Notes from my visit to the discount store chain. They want an auto tracking phone stand under their own label: it stands on a desk or worktop, holds a phone and turns it so that the person filming stays in the picture. They expect 100,000 a year. It is a cheap product, and the price is reopened at every yearly range review, so they want little hand work and few returns.

What they need:
- It works with any phone and any camera app, with nothing to install.
- It takes phones 60 to 78 mm wide, 7 to 9 mm thick, up to 165 mm long and 250 g, upright or sideways.
- It follows a person sitting or standing 1 to 2 m away, at up to 60 degrees a second, all the way round and as often as they like.
- The user sets the phone anywhere from 10 degrees down to 60 degrees up, and it stays there.
- A 0.5 N tap on the middle of an upright phone must not tip the stand.
- The user can take the picture from 5 m away. Whatever that needs must travel with the stand.
- It runs two hours away from a socket, charges from an ordinary USB-C lead, and keeps working while the lead is in.
- It also goes on a camera tripod with the usual 1/4-20 screw.
- It takes a clip-on light of up to 50 g with a standard accessory foot (ISO 518).
- It fits a shelf box: at most 95 × 95 mm on the table and 200 mm high with no phone in it, and at most 230 g.
- It is used and charged indoors, at 5 to 35 °C.

How it is made, and by whom, is open.

## Design

**What the phone asks for**

The phone weighs 0.25 × 9.81 = 2.5 N. Held sideways at 165 mm long, its inertia is 0.25 × 0.165² / 12 = 0.00057 kg m². Reaching 60 degrees a second in 0.2 s takes 0.003 N m, and under 0.004 with the turning body. So panning is easy. The harder jobs are holding a tilt by friction and staying upright when tapped.

**What turns and what stays**

"Nothing to install" means that the stand needs its own camera and processor. If only the phone turned, a fixed lens would see one sector of the room, so the camera turns with the phone. The battery could lie in the foot and lower the weight, but its current would then cross an endless joint and need a slip ring. I put everything electrical in the turning body and leave the base without a wire. The cost is that a charging lead turns with the body and winds up.

The body is a slightly tapered drum, about 56 mm across at its seam. A flat cell, 34 × 52 × 6 mm, stands at the rear, the main board stands in front, and the motor sits below the board. A neck carries the phone's hinge at 162.5 mm.

The base alone has a flat only 13 mm in radius. With 450 g in all (4.4 N) and the phone's middle up to 185 mm high, 4.4 × 13 / 185 = 0.3 N would tip it. A 90 mm foot with eight rubber pads brings the nearest tipping line, through the pads' middles, to 38.6 mm, which gives 0.9 N with the weight over the axis. On an 82 mm foot that line lies at 34.6 mm, and a 150 g phone leaning 14 mm forward on a stand of only 185 g would leave (1.5 × 20.5 + 1.8 × 34.6) / 181 = 0.51 N, with nothing to spare. The foot screws into the same brass 1/4-20 nut that a tripod uses, so one thread does both jobs.

**Panning without wobble**

A DC motor would need a speed sensor to creep evenly. A small 5 V stepper with a 64:1 train turns by counted steps; the camera closes the loop, and the gears hold at rest without current. It gives about 0.015 N m at full speed against the 0.004 needed.

Hanging the body on the motor's shaft would put every tap into the gearbox. Instead a 15 × 24 × 5 ball bearing takes weight and tipping. The shaft's flats enter a loose slot at the bearing's own level, so the shaft carries torque only. The slot's play costs about 2.5 degrees of lost motion on reversal, plus the gears' own.

**Tilt and roll that stay put**

A ball joint would need fewer pieces, but it frees every angle at once and the picture loses its level. I use two separate friction joints.

The knuckle holds the clamp 12.4 mm in front of the hinge. At 10.4 mm, the lower jaw on a 78 mm phone held sideways would meet the neck at about 8 degrees down. The jaw hangs some 45 mm below the hinge, so 2 mm more adds 2.5 degrees and makes it 10.5.

The phone's middle lies 26 mm in front of the hinge and, upright, up to 23 mm above the clamp's middle. That is a lever of 35 mm, or 0.09 N m; clamp and light bring it to about 0.10. Two neck lugs lie between three on the knuckle, squeezed by an M3 screw. Plastic creeps, so three disc springs keep 92 N on the joint: 92 × 4 faces × 0.33 × 2.9 mm = 0.35 N m. I estimate 0.22 after 0.1 mm of wear. The knuckle is PC-ABS, as it carries this squeeze for life.

For roll, a 35 N wave spring pulls the clamp against the rim of a 26 mm disc: 35 × 0.33 × 12 mm = 0.14 N m. A phone gripped off its middle, with a light on one jaw, can ask 0.07.

**Gripping any phone**

With one sliding jaw, the phone's middle would move 9 mm between the narrowest and the widest phone, off both the pan and roll axes. Two jaws with equal springs keep it near the middle. Each slides 20 mm on two 2 mm steel rods inside a 42 mm plate, and opening squeezes a 0.37 N/mm spring on each rod. The springs start 4.6 mm compressed, so a jaw pushes with 3.4 N shut and 18 N fully open. On a 60 mm phone each jaw pushes with 8.3 N; two rubber pads at a friction of 0.5 then hold 8.3 N against the phone's 2.5. Sideways, the phone hangs on the springs and sags 2.5 / (4 × 0.37) = 1.7 mm.

Each jaw's outer face is an accessory shoe, so a light can sit on top of a sideways phone.

**Camera, button and shutter**

The camera sits in a bezel that rocks 10 degrees each way by hand, for people who sit or stand. Below it, a diffusing PC ring round the button shows the state.

Phones accept a Bluetooth shutter without an app, so I add an 18 × 11 × 33 mm remote. It slides down two rails in the body's left side, held by a foam pad. It has its own 55 mAh cell and USB-C socket, because contacts in the dock would add parts.

**Making it**

At this volume the plastic pieces are injection moulded, nearly all in ABS. Two shell halves would put a seam up the neck, where the hinge pulls. I take a one-piece shell, drawn off a long core, over a chassis that carries bearing, motor, cell and boards. Washers and the bearing's plate are stamped from 0.8 mm galvanised sheet, and the rods are cold headed. Motor, bearing, cells, camera, the hinge's and swivel's springs and most screws are catalogue parts, which helps at each price review.

**Wires and assembly**

Five wires go to the motor, three to the cell and two to the USB-C board, all with plugs; the camera has a flat flex. All stay on the body.

The bearing goes into the chassis, then onto the base. Motor, port board, cell and main board follow from above. The shell drops over them and takes two screws from below, through slots in the base, and one at the rear under the label. The flex is plugged in through the front window and the panel snaps shut. The clamp, remote and foot come last. For service the panel is prised out and its flex unplugged; then the foot unscrews, the label peels and three screws free the shell.

**Check against the brief**

- Size: met as packed, 90 × 90 mm and 181 mm high with the clamp upright and shut.
- Mass: about 200 g by estimate; to be weighed.
- Phones: met, 46.8 to 86.8 mm wide and 10.5 mm thick between the pads. A thick case must come off. A 165 mm phone held upright must be gripped below its middle, with no more than 60 mm hanging under the clamp's centre, or it meets the shoulder.
- Tilt: met, 11.5 degrees down for an upright phone, about 10.5 for one 78 mm wide held sideways, even with its 1.7 mm sag, and well past 60 up. Holding after wear is to be tested.
- Tap: met, about 0.7 N with a 250 g phone leaning forward and pushed from behind, and just under 0.6 N with one of 150 g.
- Speed: met on torque; lost steps to be tested. Endless turning: met on battery, missed with the lead in. The processor then counts the turns and winds back before the lead pulls. Will that do for the buyer, or is a slip ring in the base worth its price?
- Two hours: missed with a motor that never rests, otherwise to be tested. 1.2 Ah × 3.7 V / 2.2 W = 2.0 h in mixed use, but with a motor that never rests the whole stand draws 0.62 A from the cell, which gives 1.9 h. There is nothing to spare, and an aged cell will miss it. To last when aged to 80 %, the cell must start with 0.62 × 2 / 0.8 = 1.55 Ah; the body must grow wider to hold it, not taller, as height costs the tap, and size and mass be worked out again.
- USB-C: met from a 1.5 A supply, as stand and charger take 1.1 A at most. The lead runs the stand while the cell charges, but it limits the turning. A 0.5 A port can't feed even the stand's own 0.6 A with the motor running; there the charger must be made to give way and the cell to help.
- Temperature: missed by estimate when charging and running at 35 °C. The cell may charge at 1 to 43 °C, so a room at 35 °C leaves only 8 °C for the stand's own heat; 2.2 W and the charger's 0.65 W, through some 0.02 m² of skin at 10 W/m² K, give 14, and charging pauses while it runs. The body needs vents or less heat inside, and then a test.
- Tripod and light: met. The nut has 7 mm of 1/4-20 thread. The shoe's slot is 18.7 × 2.1 mm, to ISO 518, and the 0.10 and 0.07 N m asked of tilt and roll include the light, against 0.22 and 0.14.
- Nothing to install: met for the tracking; the shutter is to be tested with the common camera apps.
- Finding a standing person at 1 to 2 m, and the shutter at 5 m: to be tested.
- Hand work and returns: not shown; 16 screws and four rods per stand are still to be timed, and returns hang on the open tests.
- Price: not costed. The tools with many slides and the two small cells are where I would look first.

Other weak spots are my own choices. The single bearing's play may show as about 0.6 mm at the phone, still to be measured. The remote has no click in its dock and must be charged separately.

The model that follows still has the 1.2 Ah cell and no slip ring. Release waits for the larger cell and its wider, cooler body, for a supply that copes with a 0.5 A port, and for the buyer's word on the winding back.

design.py (build123d, millimetres) builds the pieces and their assembly, and ends with product, the parts list, where each made piece names the folder of its shop programs. Its other words: bodies: what moves as one, the first standing still; joins: how the copies of a body hold; joints: a tree, each at 0 in the pose drawn; holds_by: the pair that keeps a setting, or hand, or load; flexible: thin and springy; stops: copies that meet at the end of a range; followers: pushed along until they touch; springs: their two ends; cables: drawn only; order: each copy with the way it comes from, and how far; show: about six seconds of the product at work; comes_out: pulls right out; carries: the load of its use; yearly: how many are made in a year; spec: the ratings, loads, sizes and flows of such a product; drives: what moves each axis; tools: tool points with their payload. Part 1 of 3:

FILE: design.py
"""A stepper pans the body on its base; a neck carries the sprung clamp."""

import functools
import math

from build123d import *


DRAFT = 0.6
WALL = 1.8
UP, DOWN, FRONT, BACK, LEFT, RIGHT = (0, 0, 1), (0, 0, -1), (0, -1, 0), (0, 1, 0), (-1, 0, 0), (1, 0, 0)
SIDES = (-1, 1)
ON_BASE = (Align.CENTER, Align.CENTER, Align.MIN)

# Tapping screws
SCREW_D, PILOT_D, CLEAR_D, BOSS_D = 2, 1.6, 2.3, 4.2
SHORT_SCREW, LONG_SCREW = 5, 6.5
MOTOR_SCREW_D, MOTOR_SCREW_L, MOTOR_PILOT_D = 2.9, 6.5, 2.3
REAR_SCREW_L, REAR_HEAD_D, REAR_SCREW_Y, REAR_SCREW_Z = 6.5, 3.8, 27.45, 21.7  # countersunk, under the label

# Foot
FOOT_W, FOOT_SIDE_R, FOOT_CORNER_R, FOOT_UNDER, FOOT_H = 90, 132, 24, 0.5, 7
FOOT_CROWN = [(105, 0.6), (90, 2.6), (66, 5.3), (46, 6.6), (28.5, FOOT_H)]  # width, height
WINDOWS_W, SPOKE_W, WINDOW_R, WINDOW_DRAFT, WINDOW_UNDER = 67, 17, 3.2, 4, 1.5
FOOT_EDGE, FOOT_LOWER_EDGE, WINDOW_EDGE = 0.6, 0.5, 0.8
FOOT_RIB, FOOT_HUB_D, FOOT_HOLLOW_W = 1.5, 15, 81
PAD_D, PAD_T, PAD_AT, SIDE_PAD_AT = 8, 1, 32, 39.7
TRIPOD_D, TRIPOD_PITCH = 6.35, 1.27  # 1/4-20 UNC, ISO 1222
STUD_AF, STUD_HEAD, STUD_L, STUD_Z = 9, 2.8, 8.7, 4.8
STUD_BLANK_D = 5.5
NUT_D, NUT_L, NUT_CHAMFER, NUT_GROOVE_D, NUT_GROOVE_W = 10.5, 7, 0.3, 9.5, 2

# Base bowl and pan bearing
SEAM_Z, SEAM_GAP, BOWL_R, BOWL_EDGE_R, BOWL_FLAT_R, BOWL_WALL = 14.7, 0.5, 27.7, 5, 13, 1.6
BOWL_EDGE_Z = 8.5
BEARING_BORE, BEARING_D, BEARING_W, BEARING_Z = 15, 24, 5, 15.5  # 6802
INNER_RING_D, SHOULDER_D, RIB_ANGLES = 17.9, 21.8, range(30, 360, 60)
SEAT_PLAY, CRUSH, CRUSH_D, CRUSH_L = 0.05, 0.1, 1.2, 4  # each ring is pressed onto six crush ribs
RING_PROUD = 0.2  # each ring stands out of its seat, so that the washer and the plate clamp it
BEARING_TOP = BEARING_Z + BEARING_W
SHEET = 0.8
HUB_WASHER_D, HUB_WASHER_BORE, HUB_SCREW_R = 17.4, 5.6, 5.2
PLATE_D, PLATE_LOBE_R, PLATE_SCREW_R, PLATE_ANGLES = 29, 3.2, 15.2, (30, 150, 270)
ACCESS_W, ACCESS_ARC = 5, 36  # two slots in the bowl, for the driver

# Geared stepper 24BYJ48
MOTOR_Z, CAN_D, CAN_H, CAN_OFFSET = 25, 24, 19, 8
EAR_PITCH, EAR_W, EAR_T, EAR_HOLE = 31, 7, 0.8, 3.2
SHAFT_D, SHAFT_L, SHAFT_FLATS, FLATS_L = 5, 10, 3, 6
SHAFT_PLAY, SHAFT_FLOAT = 0.2, 0.6  # across the flats and along them, at the mouth of the hub's slot
WIRE_BOX_W, WIRE_BOX_OUT = 13, 15.5

# Chassis
DECK_R, DECK_T, DECK_RIM_Z = 25.5, 1.6, 13.3
DECK_UNDER = BEARING_Z + RING_PROUD
DECK_TOP = DECK_UNDER + DECK_T
HOUSING_TOP, PLATE_BOSS_TOP = 22, 23
PILLAR_X = 20.4
PILLARS = [(-PILLAR_X, 49.5), (PILLAR_X, 83)]  # x, seat: under the dock, and under the shoulder
PILLAR_BORE, PILLAR_WALL, PILLAR_CAP, PILLAR_DRAFT = 4.5, 1.2, 1.6, 1
SHELL_BOSS_D, SHELL_PILOT_L, CUP_H = 4, 7.2, 1.2
RAIL_TOP, BOARD_CRUSH = 62, 0.03
CELL_WALL_Y, CELL_WALL_T, CELL_WALL_TOP, FLANGE_X, FLANGE_FRONT, LEDGE_BACK = 10, 2, 70, 11, 6, 13.4
PORT_WALL_Y, PORT_WALL_W, PORT_WALL_T, PORT_WALL_TOP, KEYWAY_PLAY = 24.5, 14.4, 1.3, 36, 0.1

# Cell 603450 and boards
CELL_T, CELL_W, CELL_L, CELL_GUARD, CELL_Y, CELL_Z = 6, 34, 52, 4, 11.7, 33.5
TAPE_T, TAPE_W, TAPE_L, TAPE_R, TAPE_Z = 1, 20, 26, 1, 52
BOARD_W, BOARD_H, BOARD_T, BOARD_Y, BOARD_Z = 28, 41, 1, -14.2, 44.5
NOTCH_X, NOTCH_L, NOTCH_ANGLE = 7, 2.5, 15  # the shell's ribs take the board's top edge
PORT_W, PORT_NEAR, PORT_FAR, PORT_CORNER, PORT_Z = 20, 12.8, 23.7, 3.2, 27.2
PORT_SCREWS, BOARD_HOLE_D, PORT_PADS = [(-7.9, 19.4), (7.9, 19.4)], 2.2, [(4.4, 14.8), (7.8, 14.8)]
USB_W, USB_H, USB_L, USB_MOUTH_Y = 8.94, 3.2, 6.8, 24.9  # USB Type-C receptacle, mouth 8.34 x 2.56
USB_CUT_W, USB_CUT_H = 9.2, 3.5
USB_GRIP_W, USB_GRIP_H, USB_GRIP_R = 13, 7, 1  # room for the largest USB Type-C overmould, 12.35 x 6.5
USB_Z = PORT_Z + BOARD_T + USB_H / 2
SMALL_PLUG, POWER_PLUG, PLUG_GRIP = (1.25, 3.2, 4.2, 5.7), (2, 4.5, 6, 8), 0.04  # wire-to-board: pitch, thickness, socket's height, mated height
PLUG_PITCH, PLUG_H = SMALL_PLUG[0], SMALL_PLUG[3]
MOTOR_SOCKET, CELL_SOCKET, PORT_SOCKET, FLEX_SOCKET = (9, 9.5), (9, 35), (9.5, 18.4), (0, 30)  # on the main board; the port socket's long tails pass outside the keeper's arm
FLEX_W, FLEX_L, FLEX_H, FLEX_MATED, FLEX_BACKER = 8.6, 5, 1.2, 1.5, 0.3  # board-to-board connector

# Shell
BODY_R, BODY_TAPER, STEP = 27.55, 0.0235, 0.3
STEP_HIGH, STEP_LOW = 53.2, 35.2
SHOULDER_Z, SHOULDER_ROUND, ROOT_Z, ROOT_BLEND = 90.4, 4.2, 95.5, 11
HINGE_Y, HINGE_Z, NECK_TOP = 15.5, 162.5, 157.1
NECK_ROOT, NECK_TIP = (24.8, 10.6, 22.8), (22.2, 11.2, 19.9)  # width, front, back
NECK_FULL = (4.2, 2.7)  # how square its front and its back are
NECK_FLAT, NECK_BEVEL = 2.6, 20  # its top is bevelled in front and behind, clear of the knuckle's lugs
RING_POINTS = 40
POCKET_FLOOR, POCKET_X, POCKET_PLAY, POCKET_ROUND, POCKET_STEP_Z, POCKET_STEP = 58.2, -14.6, 0.15, 1.8, 78, 1.1
REMOTE_X, REMOTE_LIFT = -14.95, 46
DOCK_RAIL_W, DOCK_RAIL_H, DOCK_RAIL_L, DOCK_RAIL_POINT, GROOVE_FLARE = 1.5, 0.5, 18, 1.6, 0.8
DOCK_PAD_W, DOCK_PAD_L, DOCK_PAD_T, DOCK_PAD_R, DOCK_PAD_X, DOCK_PAD_Z = 10, 15, 1.5, 1, REMOTE_X + 1, 69  # squeezed by a third, it presses with 8 N
SCOOP_R, SCOOP_AT, POCKET_FLOOR_T = 14, (-36.1, 0, 65.3), 3.2

# Front panel
PANEL_W, PANEL_H, PANEL_Z, PANEL_T, PANEL_LIP, PANEL_LIP_T, PANEL_GAP, PANEL_PROUD = 21.6, 44, 63.2, 1.7, 1.1, 0.9, 0.12, 0.35
PANEL_BEVEL_W, PANEL_BEVEL = 1.4, 0.3
HOOK_ZS, HOOK_W, HOOK_T, HOOK_BARB, CATCH_Y = (54.5, 65), 3, 1.15, 0.35, -18.9
CATCH_RIB_X, CATCH_RIB_T, CATCH_RIB_Z = 10.3, 0.9, 52
LENS_Z, BEZEL_W, BEZEL_H, BEZEL_FRONT, BEZEL_WALL = 73, 12.8, 19.8, -27.1, 1.1
LENS_STEPS, LENS_STEP, LENS_HOLE = (9, 8.2, 7.4, 6.6), 0.25, 3.4
PIVOT_Y, PIVOT_D, PIVOT_END, AIM = -22.3, 2.4, 8.4, 10
WING_REACH, BEZEL_BACK, CRADLE_T = 5.2, 1.7, 1.2
CAMERA_W, CAMERA_BASE, CAMERA_BARREL_D, CAMERA_H = 8, 2.2, 6.4, 4.4
SEAT_X, SEAT_W = 7.6, 1.6
KEEPER_Y, KEEPER_T, KEEPER_PRELOAD, KEEPER_SCREWS = -20.2, 1, 0.25, [(-4.6, 60.2), (4.6, 60.2)]
KEEPER_W, ARM_W, ARM_T, STUB_GAP = 15.5, 1.1, 3, 0.3
BUTTON_Z, BUTTON_W, BUTTON_H, BUTTON_FRONT = 50.7, 7, 10, -27.6
RING_W, RING_H, RING_FRONT = 9.8, 12.6, -26.9
RING_SEAT_Y, FLANGE_T = -24.2, 1
LABEL_Z, LABEL_H, LABEL_ARC, LABEL_T = 17.4, 8.6, 118, 0.1

# Tactile switch behind the button
TACT_SWITCH_W = 6  # body, both ways
TACT_SWITCH_H = 5  # height of the button's top over the board
TACT_SWITCH_HB = 3.5  # height of the body over the board
TACT_SWITCH_BUTTON = 3.5  # button diameter
TACT_SWITCH_RIM = 5  # height of the button's round part; below H if a square head for a cap stands on it
TACT_SWITCH_SQ = 0.0  # side of the square head, 0 if none
TACT_SWITCH_PX = 8  # terminals apart along x, middle of hole or pad
TACT_SWITCH_PY = 4.5  # terminals apart along y
TACT_SWITCH_LEG = 0.7  # terminal width
TACT_SWITCH_PIN = 0  # terminal length below the board's top, 0 for surface mount
TACT_SWITCH_SPAN = 9  # width over the terminals
SWITCH_TRAVEL, BUTTON_GAP, KEY_GAP = 0.25, 0.4, 0.25  # the gaps outlast the tolerances, so that no switch is held down

# Remote: x across, y along, z out from its back
REMOTE_W, REMOTE_L, REMOTE_T, REMOTE_CORNER, REMOTE_CROWN_R, REMOTE_SPLIT = 18, 33, 11, 1.8, 27, 2.4
REMOTE_NOSE, REMOTE_NOSE_R, REMOTE_TAIL_R, REMOTE_BACK_R = 4, 4.5, 2.6, 1.5  # its top end slopes and blends with the shoulder
REMOTE_FLOOR, REMOTE_WALL, REMOTE_SIDE, REMOTE_RIB_Y = 1.1, 1.2, 1.6, 11
KEY_W, KEY_L, KEY_Y, KEY_PROUD, LAMP_Y, LAMP_D = 8, 12.8, -0.3, 0.4, 8.4, 1
REMOTE_BOARD_W, REMOTE_BOARD_L, REMOTE_BOARD_T, REMOTE_BOARD_Y, REMOTE_BOARD_Z, BOARD_NOTCH = 12.3, 29.9, 0.8, 0.05, 4.8, 0.4  # its top end bears on the nose's wall against the plug's push
REMOTE_CELL_T, REMOTE_CELL_W, REMOTE_CELL_L, REMOTE_CELL_Y = 3, 10, 20, 4.8
REMOTE_USB_Y, REMOTE_PADS = -16.1, [(-2.5, -7.2), (2.5, -7.2)]
CATCH_YS, CATCH_X, CATCH_T, CATCH_W, CATCH_Z, CATCH_H, CATCH_BARB, CATCH_PLAY = (-6, 6), 7.3, 1.1, 2.2, 7.2, 1, 0.35, 0.05
KEY_SWITCH_H, KEY_BODY_H, KEY_KNOB_D = 2.5, 1.6, 2.2

# Knuckle and clamp: x across the phone, y back, z up, from the middle of the swivel face
TILT = 9.5
LUG_R, NECK_LUG_R, LUG_T, LUG_EDGE, KNUCKLE_W, HINGE_BORE = 4.6, 3.9, 3.4, 0.3, 20.4, 3.1
CAP_SEAT, CAP_D, CAP_T = 9.45, 7.4, 1.05
HINGE_SCREW_L, HINGE_HEAD_D, HINGE_HEAD_H, HINGE_NUT_AF, HINGE_NUT_T, HINGE_SEATS = 16, 5.7, 1.65, 5.5, 1.5, {1: 6.15, -1: 6.4}  # M3
CONE_D, CONE_BORE, CONE_T, CONE_H, CONES, SHIM_T = 6, 3.2, 0.3, 0.365, 3, 0.5  # disc springs in series, 0.45 high when free, on a shim
DISC_D, DISC_T, SWIVEL_TO_HINGE = 26, 5.4, 12.4  # so far out, the lower jaw clears the neck with a wide phone held sideways
SPIGOT_D, SWIVEL_WALL, WAVE_T, WAVE_D, WAVE_BORE = 7, 1.5, 2, 10, 8
SWIVEL_SLOT_L, SWIVEL_SLOT_R, SWIVEL_KEY, SWIVEL_KEY_H = 6.8, 0.5, 1.3, 2.7  # the keys pass the washer before it meets the free spring
CLAMP_L, CLAMP_H, CLAMP_FRONT, BACK_CROWN, BACK_EDGE = 42, 35.6, -8.1, -0.2, -3.4
COVER_L, COVER_H, COVER_T, COVER_RIB, CORE_H = 37.8, 32, 1, 1.2, 8.4
LANES, HEAD_LANE, SPRING_LANE, GUIDE_D, END_WALL = {1: (-5, 13), -1: (-4.1, 7.5)}, 4.2, 3.3, 2.15, 2  # y and z of each jaw's pair of rods
ROD_D, ROD_HEAD_D, ROD_HEAD_T, ROD_KEY, ROD_SOCKET, JAW_TRAVEL = 2, 4, 1.4, 1.5, 0.9, 20
ROD_GRIP, ROD_PITCH, ROD_BLANK_D, JAW_TAP_L, JAW_DRILL_L, HEAD_POCKET = 4.2, 0.4, 1.74, 4.8, 5.4, 4  # M2
SPRING_D, SPRING_WIRE, SPRING_COILS, SPRING_FREE = 3.1, 0.4, 36, 43
LANE_END = CLAMP_L / 2 - END_WALL
SPRING_L = CLAMP_L - END_WALL - ROD_HEAD_T - 0.2
ROD_HEAD_X, ROD_L = LANE_END - SPRING_L, SPRING_L + END_WALL + ROD_GRIP
BACK_PAD_L, BACK_PAD_H, BACK_PAD_T, BACK_PAD_R = 41, 32.6, 1, 1
# Sections of a jaw from its seam outward: distance, back, front, height, corner radius
JAW_ROWS = [(0, -0.2, -25.8, 37.4, 1.9), (2.4, -0.35, -25.7, 37, 2.3), (4.6, -0.65, -25.4, 35.6, 3), (6.6, -1.2, -24.8, 32.8, 3.7),
            (8.2, -2.1, -23.9, 28.8, 4.2), (9.4, -3.3, -22.7, 23.6, 4.4), (10.1, -4.7, -21.3, 18, 4.2), (10.45, -6.6, -19.6, 11, 3.6)]
JAW_FACE, JAW_HOOK_Y, JAW_LIP, JAW_LIP_H, JAW_PAD_T, JAW_PAD_H = 3.5, -22, 2, 28.6, 1.1, 31.6
SHOE_FLOOR, SHOE_SLOT_W, SHOE_SLOT_T, SHOE_OPEN, SHOE_END, SHOE_LIP_Y = 6.6, 18.7, 2.1, 12.6, -19.6, -5.3  # ISO 518 accessory shoe
SHOE_LEAD, SHOE_HOLE_D = 0.4, 2.8  # the driver reaches the left jaw's rods through two holes in the right jaw's shoe


def facing(at, way):
    return Plane(origin=at, x_dir=(0, 1, 0) if way[0] else (1, 0, 0), z_dir=way)


def bar(at, way, width, height, length, corner=0, draft=DRAFT):
    """A bar that starts at `at` and narrows along `way`. Its width lies along x, or along y if the bar does."""
    with BuildPart() as made:
        with BuildSketch(facing(at, way)):
            if corner >= min(width, height) / 2:
                SlotOverall(max(width, height), min(width, height), rotation=90 * (height > width))
            elif corner:
                RectangleRounded(width, height, corner)
            else:
                Rectangle(width, height)
        extrude(amount=length, taper=draft)
    return made.part


def oval(at, way, width, height, length, draft=DRAFT):
    return bar(at, way, width, height, length, min(width, height) / 2, draft)


def peg(at, way, d, length, draft=DRAFT):
    """A round bar that starts at `at` and narrows along `way`."""
    if not draft:
        return Solid.make_cylinder(d / 2, length, facing(at, way))
    return Solid.make_cone(d / 2, d / 2 - lean(length, draft), length, facing(at, way))


def lean(length, draft=DRAFT):
    return length * math.tan(math.radians(draft))


def polar(radius, angle):
    return radius * math.cos(math.radians(angle)), radius * math.sin(math.radians(angle))


# ---------------------------------------------------------------- foot and base

def foot_outline(width, z):
    """A square with bowed sides and round corners."""
    k = width / FOOT_W
    with BuildSketch(Plane.XY.offset(z)) as outline:
        Rectangle(2 * width, 2 * width)
        for angle in range(0, 360, 90):
            with Locations(polar(k * FOOT_SIDE_R - width / 2, angle)):
                Circle(k * FOOT_SIDE_R, mode=Mode.INTERSECT)
        fillet(outline.vertices(), k * FOOT_CORNER_R)
    return outline.sketch


def foot_crown(drop=0):
    with BuildPart() as crown:
        loft([foot_outline(width, z - drop) for width, z in FOOT_CROWN])
        extrude(foot_outline(FOOT_CROWN[0][0], FOOT_CROWN[0][1] - drop), amount=-2)
    return crown.part


def foot_windows(grow=0):
    with BuildSketch() as window:
        add(foot_outline(WINDOWS_W + 2 * grow, 0))
        with Locations((SPOKE_W / 2 - grow, SPOKE_W / 2 - grow)):
            Rectangle(FOOT_W, FOOT_W, align=Align.MIN, mode=Mode.INTERSECT)
        fillet([v for v in window.vertices() if min(v.X, v.Y) < SPOKE_W / 2 + 0.1], WINDOW_R + grow)
    with BuildPart() as one:
        wide = offset(window.sketch, lean(FOOT_H, WINDOW_DRAFT), mode=Mode.PRIVATE).moved(Pos(Z=FOOT_H + FOOT_UNDER))
        loft([window.sketch, wide], ruled=True)
    return [one.part.rotate(Axis.Z, angle) for angle in range(0, 360, 90)]


def pad_places():
    return [(i * PAD_AT, j * PAD_AT) for i in SIDES for j in SIDES] + [polar(SIDE_PAD_AT, angle) for angle in range(0, 360, 90)]


def make_foot():
    with BuildPart() as hollow:
        extrude(foot_outline(FOOT_HOLLOW_W, 0), amount=FOOT_H, taper=2)
        add(foot_crown(WALL), mode=Mode.INTERSECT)
        add([split(rim, Plane.XY.offset(WINDOW_UNDER), mode=Mode.PRIVATE) for rim in foot_windows(FOOT_RIB)], mode=Mode.SUBTRACT)
        add(peg((0, 0, FOOT_H), DOWN, FOOT_HUB_D, FOOT_H, 2), mode=Mode.SUBTRACT)
        add([peg((x, y, FOOT_H), DOWN, PAD_D + 4, FOOT_H, 2) for x, y in pad_places()], mode=Mode.SUBTRACT)
    with BuildPart() as foot:
        extrude(foot_outline(FOOT_W, FOOT_UNDER), amount=FOOT_H + 1, taper=2)
        add(foot_crown(), mode=Mode.INTERSECT)
        fillet([e for e in foot.edges() if 2 < e.bounding_box().min.Z < 3 and e.bounding_box().max.Z < 3], FOOT_EDGE)
        chamfer(foot.faces().sort_by(Axis.Z)[0].edges(), FOOT_LOWER_EDGE)
        add(foot_windows(), mode=Mode.SUBTRACT)
        fillet([e for e in foot.edges(Select.NEW) if e.bounding_box().min.Z > WINDOW_UNDER], WINDOW_EDGE)
        add(hollow.part, mode=Mode.SUBTRACT)
        add([peg((x, y, 0), UP, PAD_D + 0.3, PAD_T, 0) for x, y in pad_places()], mode=Mode.SUBTRACT)
        add(make_foot_stud().moved(Pos(Z=STUD_Z)), mode=Mode.SUBTRACT)
    return foot.part


def make_foot_stud():
    with BuildPart() as stud:
        with BuildSketch():
            RegularPolygon(STUD_AF / 2, 6, major_radius=False)
        extrude(amount=-STUD_HEAD)
        with BuildSketch(Plane.XZ):
            Polygon((0, 0), (STUD_BLANK_D / 2, 0), (STUD_BLANK_D / 2, TRIPOD_PITCH), (TRIPOD_D / 2, TRIPOD_PITCH), (TRIPOD_D / 2, STUD_L), (0, STUD_L), align=None)
        revolve(axis=Axis.Z)
    return stud.part


def make_foot_pad():
    with BuildPart() as pad:
        Cylinder(PAD_D / 2, PAD_T, align=ON_BASE)
    return pad.part


def bowl_form(wall=0):
    top = SEAM_Z - SEAM_GAP + wall
    with BuildPart() as form:
        with BuildSketch(Plane.XZ) as profile:
            Polygon((0, FOOT_H + wall), (BOWL_FLAT_R, FOOT_H + wall), (BOWL_R - wall - 0.2, BOWL_EDGE_Z + wall), (BOWL_R - wall + lean(wall, 2), top), (0, top), align=None)
            fillet(profile.vertices().sort_by(Axis.X)[-2], BOWL_EDGE_R - wall)
        revolve(axis=Axis.Z)
    return form.part


def make_base_bowl():
    floor = FOOT_H + 1
    with BuildPart() as bowl:
        add(bowl_form())
        add(bowl_form(BOWL_WALL), mode=Mode.SUBTRACT)
        # The hub, with a shoulder all round under the bearing's inner ring
        add(peg((0, 0, BEARING_Z), DOWN, INNER_RING_D - 0.1, BEARING_Z - floor, -DRAFT))
        add(peg((0, 0, BEARING_Z), UP, BEARING_BORE - 2 * SEAT_PLAY, BEARING_W - RING_PROUD, 0.8))
        chamfer(bowl.edges().group_by(Axis.Z)[-1], 0.3)
        for angle in RIB_ANGLES:
            add(peg((*polar(BEARING_BORE / 2 + CRUSH - CRUSH_D / 2, angle), BEARING_Z), UP, CRUSH_D, CRUSH_L))
            add(bar((14.5, 0, floor + 0.6), UP, 14, 1.1, 2.4).rotate(Axis.Z, angle))
        # The motor's shaft slips into a slot at the bearing's own level: it takes torque, and no tipping moment
        with BuildSketch(Plane.XY.offset(BEARING_TOP)):
            Circle((SHAFT_D + SHAFT_FLOAT) / 2)
            Rectangle(SHAFT_FLATS + SHAFT_PLAY, 2 * SHAFT_D, mode=Mode.INTERSECT)
        extrude(amount=FOOT_H + NUT_L - BEARING_TOP, taper=DRAFT, mode=Mode.SUBTRACT)
        add([peg((s * HUB_SCREW_R, 0, BEARING_TOP), DOWN, PILOT_D, SHORT_SCREW + 0.3) for s in SIDES], mode=Mode.SUBTRACT)
        add([peg((*polar(5, angle), BEARING_TOP), DOWN, 2.4, SHORT_SCREW) for angle in (55, 125, 235, 305)], mode=Mode.SUBTRACT)
        add([make_tripod_nut().moved(Pos(Z=FOOT_H)), peg((0, 0, FOOT_H), UP, TRIPOD_D, NUT_L, 0), peg((0, 0, FOOT_H), UP, NUT_D + 1, NUT_CHAMFER, 0)], mode=Mode.SUBTRACT)
        # The slots lie under both pillars with the shaft's flats either way round, and 18 degrees off
        with BuildSketch(Plane.XY.offset(FOOT_H)):
            for angle in (0, 180):
                SlotArc(Edge.make_circle(PILLAR_X, start_angle=angle - ACCESS_ARC / 2, end_angle=angle + ACCESS_ARC / 2), ACCESS_W)
        extrude(amount=6, dir=UP, mode=Mode.SUBTRACT)
    return bowl.part


def make_tripod_nut():
    """Moulded in: its knurl holds it against turning, its groove against pulling out.."""
    with BuildPart() as nut:
        Cylinder(NUT_D / 2, NUT_L, align=ON_BASE)
        chamfer(nut.edges().filter_by(GeomType.CIRCLE), NUT_CHAMFER)
        add(sleeve(NUT_D + 1, NUT_GROOVE_D, NUT_GROOVE_W).moved(Pos(Z=(NUT_L - NUT_GROOVE_W) / 2)), mode=Mode.SUBTRACT)
        Hole(TRIPOD_D / 2)
    return nut.part


def make_hub_washer():
    with BuildPart() as washer:
        with BuildSketch():
            Circle(HUB_WASHER_D / 2)
            Circle(HUB_WASHER_BORE / 2, mode=Mode.SUBTRACT)
            with PolarLocations(HUB_SCREW_R, 2):
                Circle(CLEAR_D / 2, mode=Mode.SUBTRACT)
        extrude(amount=SHEET)
    return washer.part


def make_bearing_plate():
    screws = [polar(PLATE_SCREW_R, angle) for angle in PLATE_ANGLES]
    with BuildPart() as plate:
        with BuildSketch() as outline:
            Circle(PLATE_D / 2)
            with Locations(*screws):
                Circle(PLATE_LOBE_R)
            fillet([v for v in outline.vertices() if abs(v.Y) > 0.1], 1.5)
            Circle(SHOULDER_D / 2, mode=Mode.SUBTRACT)
            with Locations(*screws):
                Circle(CLEAR_D / 2, mode=Mode.SUBTRACT)
        extrude(amount=SHEET)
    return plate.part


def port_wall():
    """It carries the socket's cut-out, and is the key that clocks the shell.."""
    with BuildPart() as wall:
        add(bar((0, PORT_WALL_Y, DECK_TOP), UP, PORT_WALL_W, PORT_WALL_T, PORT_WALL_TOP - DECK_TOP, draft=0.5))
        chamfer(wall.faces().sort_by(Axis.Z)[-1].edges().filter_by(Axis.Y), 1.5)
    return wall.part


def port_cut_out():
    return bar((0, 40, USB_Z), FRONT, USB_CUT_W, USB_CUT_H, 40 - PORT_FAR, 1.4, 0)


def rear_pilot():
    return peg((0, 40, REAR_SCREW_Z), FRONT, PILOT_D, 40 - REAR_SCREW_Y + REAR_SCREW_L + 0.6, 0)


def make_chassis():
    """All of it is."""
    rail_y, slot_h = BOARD_Y - BOARD_T / 2, RAIL_TOP - BOARD_Z
    with BuildPart() as chassis:
        add(peg((0, 0, DECK_TOP), DOWN, 2 * DECK_R, DECK_TOP - DECK_RIM_Z, 1))
        add(peg((0, 0, DECK_RIM_Z), UP, 2 * DECK_R - 2.6, DECK_UNDER - DECK_RIM_Z, 1), mode=Mode.SUBTRACT)
        add(peg((0, 0, DECK_TOP), UP, BEARING_D + 3.6, HOUSING_TOP - DECK_TOP))
        add([peg((*polar(PLATE_SCREW_R, angle), DECK_TOP), UP, 4.8, PLATE_BOSS_TOP - DECK_TOP) for angle in PLATE_ANGLES])
        # A flanged wall carries the cell on its far side from the motor
        add(bar((0, CELL_WALL_Y, DECK_TOP), UP, 2 * FLANGE_X, CELL_WALL_T, CELL_WALL_TOP - DECK_TOP, draft=0.5))
        for s in SIDES:
            add(bar((s * FLANGE_X, (FLANGE_FRONT + CELL_WALL_Y + CELL_WALL_T / 2) / 2, DECK_TOP), UP, CELL_WALL_T, CELL_WALL_Y + CELL_WALL_T / 2 - FLANGE_FRONT, CELL_WALL_TOP - DECK_TOP, draft=0.5))
            add(bar((s * FLANGE_X, (CELL_WALL_Y + LEDGE_BACK) / 2, DECK_TOP), UP, 1.4, LEDGE_BACK - CELL_WALL_Y, CELL_Z - DECK_TOP))
            # Motor post, tied to the bearing's housing
            add(peg((s * EAR_PITCH / 2, -CAN_OFFSET, DECK_TOP), UP, 6, MOTOR_Z - DECK_TOP))
            add(bar((s * 12.4, -6.9, DECK_TOP), UP, 3, 2.4, 2.8))
            # Rail with a slot for the main board, and a crush rib on each side of its foot
            add(bar((s * (BOARD_W / 2 + 0.2), rail_y, DECK_TOP), UP, 3.6, 4.6, RAIL_TOP - DECK_TOP))
            add(bar((s * (BOARD_W / 2 - 2.65), rail_y, RAIL_TOP), DOWN, 6, BOARD_T + 0.14 + 2 * lean(slot_h), slot_h), mode=Mode.SUBTRACT)
            add([peg((s * (BOARD_W / 2 - 0.5), rail_y + t * ((BOARD_T + CRUSH_D) / 2 - BOARD_CRUSH), BOARD_Z), UP, CRUSH_D, CRUSH_L, 0) for t in SIDES])
        for x, seat in PILLARS:
            high, deep = seat + CUP_H - DECK_TOP, seat - PILLAR_CAP - DECK_UNDER
            add(peg((x, 0, DECK_TOP), UP, PILLAR_BORE + 2 * PILLAR_WALL + 2 * lean(high - CUP_H - PILLAR_CAP, PILLAR_DRAFT), high, PILLAR_DRAFT))
            add(peg((x, 0, DECK_UNDER), UP, PILLAR_BORE + 2 * lean(deep, PILLAR_DRAFT), deep, PILLAR_DRAFT), mode=Mode.SUBTRACT)
            add(peg((x, 0, seat), DOWN, CLEAR_D, PILLAR_CAP, 0), mode=Mode.SUBTRACT)
            add(peg((x, 0, seat), UP, SHELL_BOSS_D + 0.15, CUP_H, -25), mode=Mode.SUBTRACT)  # a funnel for the shell's boss
        # Port wall, posts for the port board, and the boss for the rear screw
        add(port_wall())
        add([peg((x, y, DECK_TOP), UP, BOSS_D + 2 * lean(PORT_Z - DECK_TOP), PORT_Z - DECK_TOP) for x, y in PORT_SCREWS])
        add(bar((0, DECK_R - 3.2, DECK_TOP), UP, BOSS_D + 0.2, 6.6, REAR_SCREW_Z + BOSS_D / 2 - DECK_TOP, 1.2, 1.4))
        add([port_cut_out(), rear_pilot()], mode=Mode.SUBTRACT)
        for x, y in PORT_SCREWS:
            add([peg((x, y, PORT_Z), DOWN, PILOT_D, SHORT_SCREW), peg((x, y, DECK_UNDER), UP, 2.2, SHORT_SCREW)], mode=Mode.SUBTRACT)
        # The bearing's seat
        add(peg((0, 0, BEARING_TOP), DOWN, BEARING_D + 2 * SEAT_PLAY, BEARING_W, -0.8), mode=Mode.SUBTRACT)
        add(peg((0, 0, DECK_UNDER), UP, BEARING_D + 0.8, 0.4, 45), mode=Mode.SUBTRACT)
        add([peg((*polar(BEARING_D / 2 - CRUSH + CRUSH_D / 2, angle), BEARING_TOP), DOWN, CRUSH_D, CRUSH_L) for angle in RIB_ANGLES])
        add(peg((0, 0, BEARING_TOP), UP, SHOULDER_D, HOUSING_TOP - BEARING_TOP, 0), mode=Mode.SUBTRACT)
        add([peg((*polar(PLATE_SCREW_R, angle), BEARING_Z), UP, PILOT_D, SHORT_SCREW + 1) for angle in PLATE_ANGLES], mode=Mode.SUBTRACT)
        add([peg((s * EAR_PITCH / 2, -CAN_OFFSET, MOTOR_Z), DOWN, MOTOR_PILOT_D, MOTOR_SCREW_L + 1) for s in SIDES], mode=Mode.SUBTRACT)
    return chassis.part


# ---------------------------------------------------------------- shell

def body_r(z):
    return BODY_R - BODY_TAPER * (z - SEAM_Z)


def body_cone(inset, low=SEAM_Z, high=SHOULDER_Z):
    """The body's taper, `inset` under its skin."""
    return Solid.make_cone(body_r(low) - inset, body_r(high) - inset, high - low, Plane(origin=(0, 0, low), x_dir=BACK, z_dir=UP))


def shell_profile(angle, wall):
    """Points up one side of the shell: taper, shoulder's round, shoulder, blend, neck."""
    c, s = polar(1, angle)

    def on_body(z):
        return Vector(c * (body_r(z) - wall), s * (body_r(z) - wall), z)

    def on_neck(z):
        t = (z - ROOT_Z) / (NECK_TOP - ROOT_Z)
        width, front, back = (a + (b - a) * t for a, b in zip(NECK_ROOT, NECK_TIP))
        a, b, n = width / 2 - wall, (back - front) / 2 - wall, NECK_FULL[0] + (NECK_FULL[1] - NECK_FULL[0]) * (1 + s) / 2
        r = (abs(c) ** n + abs(s) ** n) ** (-1 / n)
        return Vector(a * r * c, (front + back) / 2 + b * r * s, z)

    def rounded_corner(start, corner, end, steps):
        return [start * (1 - t) ** 2 + corner * 2 * t * (1 - t) + end * t * t for t in (k / steps for k in range(steps + 1))]

    rear = max(s, 0) ** 2
    rim, root = on_body(SHOULDER_Z - 2.5 * (1 + s) / 2 - 4 * rear - wall * (1 - 0.8 * rear)), on_neck(ROOT_Z + 2 * (1 + s) / 2 - wall * (1 - 0.8 * rear))
    run = (root - rim).length
    shoulder = [rim + (root - rim) * t for t in ((SHOULDER_ROUND - wall / 2) / run, 1 - ROOT_BLEND / math.hypot(run, 1.7 * ROOT_BLEND))]
    start, end = on_body(rim.Z - SHOULDER_ROUND + wall / 2), on_neck(root.Z + ROOT_BLEND)
    low, high = (SEAM_Z - 1, NECK_TOP - wall) if wall else (SEAM_Z + 5, NECK_TOP)
    return [[on_body(low), start], rounded_corner(start, rim, shoulder[0], 4), shoulder, rounded_corner(shoulder[1], root, end, 4), [end, on_neck(high)]]


def ring(points):
    return Wire([Edge.make_spline([Vector(p) for p in points], periodic=True, parameters=list(range(len(points) + 1)))])


@functools.cache
def shell_form(wall=0):
    """Body, shoulder and neck, lofted band by band; with `wall`, the room inside."""
    profiles = [shell_profile(90 + 360 * k / RING_POINTS, wall) for k in range(RING_POINTS)]
    bands = [[ring(points) for points in zip(*band)] for band in zip(*profiles)]
    skin = [face for band in bands for face in Shell.make_loft(band, ruled=len(band) == 2).faces()]
    return Solid(Shell([Face(bands[0][0]), *skin, Face(bands[-1][-1])]))


def shell_skirt():
    """The lower shell stands proud up to a line that dips under the panel and at the rear."""
    angles = [90 + 360 * k / RING_POINTS for k in range(RING_POINTS)]
    line = [STEP_HIGH - (STEP_HIGH - STEP_LOW) * math.sin(math.radians(a)) ** 2 for a in angles]
    rows = [(STEP, [SEAM_Z] * RING_POINTS), (STEP, [z - 0.4 for z in line]), (-STEP, [z + 1.2 for z in line]), (-1, [STEP_HIGH + 4] * RING_POINTS)]
    return Solid.make_loft([ring([(*polar(body_r(z) + proud, a), z) for a, z in zip(angles, heights)]) for proud, heights in rows], ruled=True)


def remote_pocket(wall=0):
    """The dock, open at the top; with `wall`, its bulge inside the shell."""
    top, depth = ROOT_Z + 8, 16
    length = top - POCKET_FLOOR + POCKET_FLOOR_T * bool(wall)
    grow = wall + lean(length)
    with BuildPart() as pocket:
        add(bar((POCKET_X - depth / 2, 0, top), DOWN, depth + 2 * grow, REMOTE_W + 2 * POCKET_PLAY + 2 * grow, length, POCKET_ROUND + 0.1 + grow))
        fillet(pocket.faces().sort_by(Axis.Z)[0].edges(), POCKET_ROUND + wall)
    return pocket.part


def dock_recess():
    """For the pad that holds the remote against its rails."""
    return bar((DOCK_PAD_X, 0, DOCK_PAD_Z), LEFT, DOCK_PAD_W + 0.6, DOCK_PAD_L + 0.6, 40, DOCK_PAD_R, 0)


def make_dock_pad():
    with BuildPart() as pad:
        with BuildSketch():
            RectangleRounded(DOCK_PAD_W, DOCK_PAD_L, DOCK_PAD_R)
        extrude(amount=DOCK_PAD_T)
    return pad.part


def panel_opening():
    width, height = PANEL_W - 2 * PANEL_LIP + 2 * PANEL_GAP, PANEL_H - 2 * PANEL_LIP + 2 * PANEL_GAP
    return oval((0, -30, PANEL_Z), BACK, width + 2 * lean(30 + CATCH_Y), height + 2 * lean(30 + CATCH_Y), 31 + CATCH_Y)


def panel_rebate():
    with BuildPart() as rebate:
        add(oval((0, -50, PANEL_Z), BACK, PANEL_W + 2 * PANEL_GAP, PANEL_H + 2 * PANEL_GAP, 30, 0))
        add(body_cone(PANEL_LIP_T), mode=Mode.SUBTRACT)
    return rebate.part


def port_opening():
    """Room for the plug's overmould, right through to the chassis's port wall."""
    return bar((0, 50, USB_Z), FRONT, USB_GRIP_W, USB_GRIP_H, 50 - PORT_WALL_Y - PORT_WALL_T / 2 + 0.3, USB_GRIP_R, 0)


def rear_hole():
    """Countersunk for the rear screw."""
    with BuildPart() as hole:
        add(peg((0, REAR_SCREW_Y, REAR_SCREW_Z), BACK, REAR_HEAD_D + 0.2, 20, 0))
        add(peg((0, REAR_SCREW_Y, REAR_SCREW_Z), FRONT, REAR_HEAD_D, (REAR_HEAD_D - CLEAR_D) / 2, 45))
        add(peg((0, REAR_SCREW_Y, REAR_SCREW_Z), FRONT, CLEAR_D, 2.2, 0))
    return hole.part


def round_end(radius, length):
    """A half round about the origin, whose flanks widen by a degree each as they run back along -x."""
    x, y = polar(radius, 89)
    with BuildSketch() as outline:
        with BuildLine():
            Polyline((x, y), (-length, y + lean(length, 1)), (-length, -y - lean(length, 1)), (x, -y))
            ThreePointArc((x, -y), (radius, 0), (x, y))
        make_face()
    return outline.sketch


def lug(at, way, length, thickness, radius=LUG_R, draft=0.5):
    """A round-ended lug from its root at `at` to the hinge, `length` away. Its broken edges lead it in."""
    with BuildPart() as made:
        add(bar(at, way, thickness + 2 * lean(length, draft), 2 * radius + 2, length + radius + 1, draft=draft))
        with BuildSketch(Plane(origin=Vector(at) + Vector(way) * length, x_dir=way, z_dir=RIGHT)):
            add(round_end(radius, length))
        extrude(amount=thickness, both=True, mode=Mode.INTERSECT)
        root, cheeks = made.faces().sort_by(Axis(at, way))[0], made.faces().sort_by(Axis.X)
        chamfer([e for face in (cheeks[0], cheeks[-1]) for e in face.edges() if e not in root.edges()], LUG_EDGE)
    return made.part


def dock_rail(side):
    """Its pointed top finds the remote's groove."""
    at, length = (REMOTE_X - REMOTE_SPLIT - DOCK_RAIL_W / 2, side * (REMOTE_W / 2 + 1 - DOCK_RAIL_H)), DOCK_RAIL_L - DOCK_RAIL_POINT
    with BuildPart() as rail:
        add(bar((*at, POCKET_FLOOR), UP, DOCK_RAIL_W, 2, length, draft=0.5))
        extrude(rail.faces().sort_by(Axis.Z)[-1], amount=DOCK_RAIL_POINT, taper=16)
    return rail.part


def make_shell():
    ceiling, rail_y, board_top = ROOT_Z + 2, BOARD_Y - BOARD_T / 2, BOARD_Z + BOARD_H
    with BuildPart() as inside:  # two short bosses and four thin ribs
        add([peg((x, 0, seat), UP, SHELL_BOSS_D, SHELL_PILOT_L + 1, -0.5) for x, seat in PILLARS])
        for s in SIDES:
            add(bar((s * CATCH_RIB_X, CATCH_Y - 3.5, CATCH_RIB_Z), UP, CATCH_RIB_T, 6.6, ceiling - CATCH_RIB_Z, draft=-0.5))
            add(bar((s * NOTCH_X, rail_y, board_top - NOTCH_L), UP, 1, 5, ceiling - board_top, draft=-DRAFT))
            mouth = BOARD_T + 2 * (lean(NOTCH_L, NOTCH_ANGLE) - BOARD_CRUSH)
            add(bar((s * NOTCH_X, rail_y, board_top - NOTCH_L), UP, 4, mouth, NOTCH_L + 0.5, draft=NOTCH_ANGLE), mode=Mode.SUBTRACT)
        add(remote_pocket(WALL))
    with BuildPart() as room:
        add(shell_form(WALL))
        add(inside.part, mode=Mode.SUBTRACT)
        add([peg((x, 0, seat), UP, PILOT_D, SHELL_PILOT_L) for x, seat in PILLARS])
        grow = KEYWAY_PLAY + lean(DECK_TOP - SEAM_Z, 0.5)  # the keyway for the port wall
        add(bar((0, PORT_WALL_Y - 1, SEAM_Z), UP, PORT_WALL_W + 2 * grow, PORT_WALL_T + 2 + 2 * grow, PORT_WALL_TOP - SEAM_Z + 0.5, draft=0.5))
    with BuildPart() as dock:
        add(remote_pocket())
        add(bar((POCKET_X - 12.5, 0, POCKET_STEP_Z + POCKET_STEP), UP, 10, REMOTE_W + 1.7, ceiling - POCKET_STEP_Z, draft=-DRAFT))
        add(bar((POCKET_X - 12.5, 0, POCKET_STEP_Z + POCKET_STEP), DOWN, 10, REMOTE_W + 1.7, 1.5 * POCKET_STEP, draft=25))
        add([dock_rail(s) for s in SIDES], mode=Mode.SUBTRACT)
        with Locations(SCOOP_AT):
            Sphere(SCOOP_R, arc_size2=-20, rotation=(0, 0, 180), align=None)
    with BuildPart() as shell:
        add(shell_form())
        for s in SIDES:
            split(bisect_by=Plane((0, HINGE_Y + s * NECK_FLAT, NECK_TOP), z_dir=(0, *polar(1, 90 - s * NECK_BEVEL))), keep=Keep.BOTTOM)
        add(shell_skirt())
        add([lug((s * LUG_T, HINGE_Y, NECK_TOP - 1), UP, HINGE_Z - NECK_TOP + 1, LUG_T, NECK_LUG_R, 0) for s in SIDES])  # they fill the knuckle's slots without play
        add(room.part, mode=Mode.SUBTRACT)
        add([dock.part, dock_recess(), panel_opening(), panel_rebate(), port_opening(), rear_hole()], mode=Mode.SUBTRACT)
        add(peg((-KNUCKLE_W / 2, HINGE_Y, HINGE_Z), RIGHT, HINGE_BORE, KNUCKLE_W, 0), mode=Mode.SUBTRACT)
    return shell.part


def make_label():
    """Blank rating label."""
    with BuildPart() as label:
        with BuildSketch(Plane.XZ):
            low, high = body_r(LABEL_Z) + STEP, body_r(LABEL_Z + LABEL_H) + STEP
            Polygon((low, LABEL_Z), (low + LABEL_T, LABEL_Z), (high + LABEL_T, LABEL_Z + LABEL_H), (high, LABEL_Z + LABEL_H), align=None)
        revolve(axis=Axis.Z, revolution_arc=LABEL_ARC)
    return label.part


# ---------------------------------------------------------------- front panel

def hook_ramp():
    """The two ends of a barb's holding face, which slopes at 45 degrees so that the panel can be prised out."""
    x, y, rise = PANEL_W / 2 - PANEL_LIP, CATCH_Y + 0.05 - PANEL_GAP, PANEL_GAP + HOOK_BARB
    return (x, y), (x + rise, y + rise)


def hook_prism(side, z, corners):
    with BuildPart() as prism:
        with BuildSketch(Plane.XY.offset(z)):
            Polygon(*[(side * x, y) for x, y in corners][::side], align=None)
        extrude(amount=HOOK_W / 2, both=True)
    return prism.part


def hook(side, z):
    (x, y), (tip_x, tip_y) = hook_ramp()
    return hook_prism(side, z, [(x - HOOK_T - 0.1, -25), (x, -25), (x, y), (tip_x, tip_y), (tip_x, tip_y + 0.2), (x - 0.2, tip_y + 1.4), (x - HOOK_T + 0.05, tip_y + 1.4)])


def hook_gap(side, z):
    """The room under a hook's barb, level with the back of the lip."""
    (x, y), (tip_x, tip_y) = hook_ramp()
    root = -math.sqrt((body_r(z) - PANEL_LIP_T) ** 2 - x * x)
    return hook_prism(side, z, [(x, root), (x + 20, root), (x + 20, tip_y), (tip_x, tip_y), (x, y)])


def panel_face():
    """The body's taper, a little proud, with the bevel round the panel's rim."""
    with BuildPart() as face:
        add(oval((0, -30, PANEL_Z), BACK, PANEL_W, PANEL_H, 20, 0))
        add(body_cone(-PANEL_PROUD), mode=Mode.INTERSECT)
        skin = face.faces().filter_by(GeomType.CONE)[0]
        chamfer(skin.edges(), PANEL_BEVEL_W, PANEL_BEVEL, reference=skin)
    return face.part

def make_front_panel():
    inner_w, inner_h = PANEL_W - 2 * PANEL_LIP, PANEL_H - 2 * PANEL_LIP
    stop_y = PIVOT_Y - WING_REACH * math.sin(math.radians(AIM))
    with BuildPart() as lip:
        add(oval((0, -30, PANEL_Z), BACK, PANEL_W, PANEL_H, 10, 0))
        add(body_cone(PANEL_LIP_T), mode=Mode.SUBTRACT)
    with BuildPart() as panel:
        add(oval((0, -30, PANEL_Z), BACK, inner_w, inner_h, 10, 0))
        add(body_cone(PANEL_T), mode=Mode.SUBTRACT)
        add(bar((0, -30, LENS_Z + BEZEL_H / 2), BACK, 10.4, 8, 10, draft=0), mode=Mode.SUBTRACT)
        add(lip.part)
        # Behind it: the ring's seat, the bezel's seats and stops, two bosses and four hooks
        add(oval((0, RING_SEAT_Y, BUTTON_Z), FRONT, RING_W + 2.4, RING_H + 2, 3, 0))
        for s in SIDES:
            add(bar((s * SEAT_X, stop_y, LENS_Z), FRONT, SEAT_W, 2 * WING_REACH + 0.6, 3, draft=0))
            add(bar((s * SEAT_X, stop_y, LENS_Z), BACK, SEAT_W, 2 * WING_REACH + 0.6, 3, draft=0), mode=Mode.SUBTRACT)
            add(bar((s * SEAT_X, PIVOT_Y, LENS_Z), FRONT, SEAT_W, PIVOT_D + 2.4, 3, draft=0))
            add(peg((0, PIVOT_Y + 0.05, LENS_Z), (s, 0, 0), PIVOT_D + 0.1, PIVOT_END + 0.1, 0), mode=Mode.SUBTRACT)
            for z in HOOK_ZS:
                add(hook(s, z))
                add(hook_gap(s, z), mode=Mode.SUBTRACT)
        add([peg((x, -26, z), BACK, BOSS_D, KEEPER_Y + 26) for x, z in KEEPER_SCREWS])
        add(panel_face(), mode=Mode.INTERSECT)
        add([peg((x, KEEPER_Y, z), FRONT, PILOT_D, SHORT_SCREW - KEEPER_T + 0.6) for x, z in KEEPER_SCREWS], mode=Mode.SUBTRACT)
        add(oval((0, -30, LENS_Z), BACK, BEZEL_W + 0.5, BEZEL_H + 1.3, 10, 0), mode=Mode.SUBTRACT)
        add(oval((0, -30, BUTTON_Z), BACK, RING_W + 0.2, RING_H + 0.2, 10, 0), mode=Mode.SUBTRACT)
    return panel.part


def make_camera_bezel():
    """About its pivot."""
    depth = PIVOT_Y - BEZEL_FRONT
    with BuildPart() as bezel:
        add(oval((0, 0, 0), FRONT, BEZEL_W, BEZEL_H, depth))
        fillet(bezel.faces().sort_by(Axis.Y)[0].edges(), 0.8)
        add(oval((0, 0, 0), BACK, BEZEL_W, BEZEL_H, BEZEL_BACK))
        # Pins, stop wings and the room for the camera
        add(peg((-PIVOT_END, 0, 0), RIGHT, PIVOT_D, 2 * PIVOT_END, 0))
        add([bar((0, 0, s * (WING_REACH - 1.25)), BACK, 2 * PIVOT_END - 0.6, 2.5, 1.2, draft=0) for s in SIDES])
        add(oval((0, BEZEL_BACK, 0), FRONT, BEZEL_W - 2 * BEZEL_WALL, BEZEL_H - 2 * BEZEL_WALL, CAMERA_H + 0.05), mode=Mode.SUBTRACT)
        for k, d in enumerate(LENS_STEPS):
            add(peg((0, -depth, 0), BACK, d, (k + 1) * LENS_STEP, 0), mode=Mode.SUBTRACT)
        add(peg((0, -depth, 0), BACK, LENS_HOLE, depth, 0), mode=Mode.SUBTRACT)
    return bezel.part


def make_camera_cradle():
    """Closes the bezel and holds the camera square behind its window."""
    with BuildPart() as cradle:
        add(oval((0, BEZEL_BACK, 0), BACK, BEZEL_W, BEZEL_H, CRADLE_T))
        add(oval((0, BEZEL_BACK, 0), FRONT, BEZEL_W - 2 * BEZEL_WALL - 0.1, BEZEL_H - 2 * BEZEL_WALL - 0.1, CAMERA_BASE))
        add(bar((0, BEZEL_BACK, 0), FRONT, CAMERA_W + 0.2, CAMERA_W + 0.2, CAMERA_BASE, draft=0), mode=Mode.SUBTRACT)
        # The notch for the flex is open below, since the flex's far end is wider than it
        add(bar((0, BEZEL_BACK + CRADLE_T, -CAMERA_W / 2 - 2), FRONT, 6.6, 4, CRADLE_T + CAMERA_BASE, draft=0), mode=Mode.SUBTRACT)
        split(bisect_by=Plane.XY.offset(-CAMERA_W / 2 - 1.8))
    return cradle.part


def make_keeper():
    """Its two arms spring on the bezel's pins, and their stubs meet the main board under a hard push. It also clamps the light ring."""
    bar_z, arm_x = KEEPER_SCREWS[0][1], (KEEPER_W - ARM_W) / 2
    with BuildPart() as keeper:
        add(bar((0, KEEPER_Y, bar_z - 3.2), BACK, KEEPER_W, 10.6, KEEPER_T, 1, 0))
        add(oval((0, KEEPER_Y, BUTTON_Z + 1), BACK, 7.4, 9.4, KEEPER_T, 0))
        for s in SIDES:
            add(bar((s * arm_x, KEEPER_Y, (BUTTON_Z + 3 + LENS_Z + 2.4) / 2), BACK, ARM_W, LENS_Z + 2.4 - BUTTON_Z - 3, ARM_T, draft=0))
            add(bar((s * arm_x, KEEPER_Y, LENS_Z), FRONT, ARM_W, PIVOT_D + 0.6, KEEPER_Y - PIVOT_Y - PIVOT_D / 2 + KEEPER_PRELOAD, draft=0))
            add(bar((s * arm_x, KEEPER_Y + ARM_T, LENS_Z), BACK, ARM_W, PIVOT_D, BOARD_Y - BOARD_T - KEEPER_PRELOAD - STUB_GAP - KEEPER_Y - ARM_T, draft=0))
            add(bar((s * 5.2, KEEPER_Y, BUTTON_Z + 2), FRONT, 1.2, 2, KEEPER_Y - RING_SEAT_Y - FLANGE_T, draft=0))
        add(peg((0, KEEPER_Y, BUTTON_Z), BACK, TACT_SWITCH_BUTTON + 0.8, KEEPER_T, 0), mode=Mode.SUBTRACT)
        add([peg((x, KEEPER_Y, z), BACK, CLEAR_D, KEEPER_T, 0) for x, z in KEEPER_SCREWS], mode=Mode.SUBTRACT)
    return keeper.part


def make_light_ring():
    """About the middle of its seat."""
    with BuildPart() as light:
        add(oval((0, 0, 0), FRONT, RING_W, RING_H, RING_SEAT_Y - RING_FRONT, 0))
        fillet(light.faces().sort_by(Axis.Y)[0].edges(), 0.3)
        add(oval((0, 0, 0), BACK, RING_W + 2.4, RING_H + 1.6, FLANGE_T, 0))
        add(oval((0, FLANGE_T, 0), FRONT, BUTTON_W + 0.45, BUTTON_H + 0.45, 4), mode=Mode.SUBTRACT)
    return light.part


def make_power_button():
    """About the face of its flange that rests on the light ring."""
    rest = RING_SEAT_Y + FLANGE_T
    with BuildPart() as button:
        add(oval((0, 0, 0), FRONT, BUTTON_W + 0.1, BUTTON_H + 0.1, rest - BUTTON_FRONT))
        fillet(button.faces().sort_by(Axis.Y)[0].edges(), 0.5)
        # Flange, hollow and stem
        add(oval((0, 0, 0), BACK, BUTTON_W + 1.7, BUTTON_H + 1.7, FLANGE_T, 0))
        add(oval((0, FLANGE_T, 0), FRONT, BUTTON_W - 2, BUTTON_H - 2, rest - BUTTON_FRONT - 0.3), mode=Mode.SUBTRACT)
        add(peg((0, -4, 0), BACK, 2.2, BOARD_Y - BOARD_T - TACT_SWITCH_H - BUTTON_GAP - rest + 4))
    return button.part


# ---------------------------------------------------------------- remote

def remote_crown(drop=0):
    return peg((0, -REMOTE_L, REMOTE_T - REMOTE_CROWN_R), BACK, 2 * (REMOTE_CROWN_R - drop), 2 * REMOTE_L, 0)


def remote_dome(side=0, wall=0):
    """From the seam to the crown; with `side` and `wall`, the room inside."""
    with BuildPart() as dome:
        for z in (0, REMOTE_T):
            with BuildSketch(Plane.XY.offset(REMOTE_SPLIT + z)):
                with Locations((0, -lean(z, REMOTE_NOSE) / 2)):
                    Rectangle(REMOTE_W - 2 * side - 2 * lean(z), REMOTE_L - 2 * wall - lean(z, REMOTE_NOSE) - 2 * lean(z))
        loft(ruled=True)
        add(remote_crown(wall), mode=Mode.INTERSECT)
        for end, radius in ((-1, REMOTE_NOSE_R), (0, REMOTE_TAIL_R)):
            fillet(dome.faces().sort_by(Axis.Z)[-1].edges().sort_by(Axis.Y)[end], radius - wall)
        flanks = dome.faces().sort_by(Axis.X)
        fillet([e for face in (flanks[0], flanks[-1]) for e in face.edges() if e.center().Z > REMOTE_SPLIT + 0.1], REMOTE_CORNER - wall)
    return dome.part


def dock_groove(side):
    """It takes the dock's rail. It lies near the back, so the remote docks one way round only, and its mouth is flared."""
    low, high, end = REMOTE_SPLIT, REMOTE_SPLIT + DOCK_RAIL_W + 0.1, -REMOTE_L / 2
    with BuildPart() as groove:
        with BuildSketch(Plane.YZ.offset(side * REMOTE_W / 2)):
            Polygon((end, low - GROOVE_FLARE - 0.1), (end + 3, low), (end + DOCK_RAIL_L + 0.5, low), (end + DOCK_RAIL_L + 0.5, high), (end + 3, high), (end, high + GROOVE_FLARE + 0.1), align=None)
        extrude(amount=DOCK_RAIL_H + 0.05, both=True)
    return groove.part


def remote_port():
    return bar((0, -REMOTE_L / 2, REMOTE_BOARD_Z + 0.1), DOWN, USB_CUT_W, 2 * REMOTE_WALL + 1, USB_H + 0.2, draft=0)


def catch_window(side, y):
    return bar((side * (CATCH_X - 0.1), y, CATCH_Z + CATCH_H / 2), (side, 0, 0), CATCH_W + 0.4, CATCH_H + 2 * CATCH_PLAY, 20, draft=0)


def make_remote_front():
    board_top = REMOTE_BOARD_Z + REMOTE_BOARD_T
    with BuildPart() as room:
        add(remote_dome(REMOTE_SIDE, REMOTE_WALL))
        add([bar((i * 6.8, j * REMOTE_RIB_Y, REMOTE_T), DOWN, 2.6, 1.2, REMOTE_T - board_top) for i in SIDES for j in SIDES], mode=Mode.SUBTRACT)  # board ribs
    with BuildPart() as front:
        add(remote_dome())
        add(room.part, mode=Mode.SUBTRACT)
        add(oval((0, KEY_Y, REMOTE_SPLIT), UP, KEY_W + 0.4, KEY_L + 0.4, REMOTE_T, 0), mode=Mode.SUBTRACT)
        add(peg((0, LAMP_Y, REMOTE_SPLIT), UP, LAMP_D, REMOTE_T, 0), mode=Mode.SUBTRACT)
        add([remote_port(), *[dock_groove(s) for s in SIDES], *[catch_window(s, y) for s in SIDES for y in CATCH_YS]], mode=Mode.SUBTRACT)
    return front.part


def remote_catch(side, y):
    """It is free from the seam up, 4.8 long, so 0.3 of bend strains it by 2.2 %."""
    inner, tip, wall_x = CATCH_X - CATCH_T, CATCH_Z + CATCH_H, REMOTE_W / 2 - REMOTE_SIDE
    with BuildPart() as catch:
        with BuildSketch(Plane.XZ.offset(-y)):
            Polygon(*[(side * x, z) for x, z in [(inner, REMOTE_FLOOR), (wall_x, REMOTE_FLOOR), (wall_x, REMOTE_SPLIT), (CATCH_X, REMOTE_SPLIT), (CATCH_X, CATCH_Z),
                                                 (CATCH_X + CATCH_BARB, CATCH_Z), (CATCH_X - 0.15, tip), (inner, tip)]][::side], align=None)
        extrude(amount=CATCH_W, both=True)
        add(bar((side * (inner + 1), y, REMOTE_FLOOR), UP, 2, CATCH_W, tip, draft=0.5), mode=Mode.INTERSECT)
    return catch.part


def make_remote_back():
    wall_x = REMOTE_W / 2 - REMOTE_SIDE
    with BuildPart() as back:
        add(bar((0, 0, REMOTE_SPLIT), DOWN, REMOTE_W, REMOTE_L, REMOTE_SPLIT, REMOTE_CORNER))
        fillet(back.faces().sort_by(Axis.Z)[0].edges(), REMOTE_BACK_R)
        # Room, board ledges that also pilot the front, and the charging port
        add(bar((0, 0, REMOTE_SPLIT), DOWN, 2 * wall_x, REMOTE_L - 2 * REMOTE_WALL, REMOTE_SPLIT - REMOTE_FLOOR, REMOTE_CORNER - REMOTE_WALL), mode=Mode.SUBTRACT)
        for s in SIDES:
            for y in (-REMOTE_RIB_Y, 0, REMOTE_RIB_Y):
                add(bar((s * (wall_x - 0.9), y, REMOTE_SPLIT), DOWN, 2.2, 1.2, REMOTE_SPLIT - REMOTE_FLOOR, draft=0))
                add(bar((s * (wall_x - 1.05), y, REMOTE_SPLIT), UP, 1.9, 1.2, REMOTE_BOARD_Z - REMOTE_SPLIT))
            add([remote_catch(s, y) for y in CATCH_YS])
        add([remote_port(), *[dock_groove(s) for s in SIDES]], mode=Mode.SUBTRACT)
    return back.part


def make_remote_key():
    stem_z = REMOTE_BOARD_Z + REMOTE_BOARD_T + KEY_SWITCH_H
    with BuildPart() as flange:
        add(oval((0, KEY_Y, stem_z + 0.2), UP, KEY_W + 1.4, KEY_L + 1.4, 3, 0))
        add(remote_crown(REMOTE_WALL), mode=Mode.INTERSECT)
    with BuildPart() as key:
        add(oval((0, KEY_Y, stem_z + 0.2), UP, KEY_W, KEY_L, 4))
        add(remote_crown(-KEY_PROUD), mode=Mode.INTERSECT)
        fillet(key.faces().sort_by(Axis.Z)[-1].edges(), 0.3)
        add(flange.part)
        add(oval((0, KEY_Y, stem_z), UP, KEY_W - 2.4, KEY_L - 2.4, 1.9, 0), mode=Mode.SUBTRACT)
        add(peg((0, KEY_Y, stem_z + KEY_GAP), UP, 2, 2.2, 0))
    return key.part
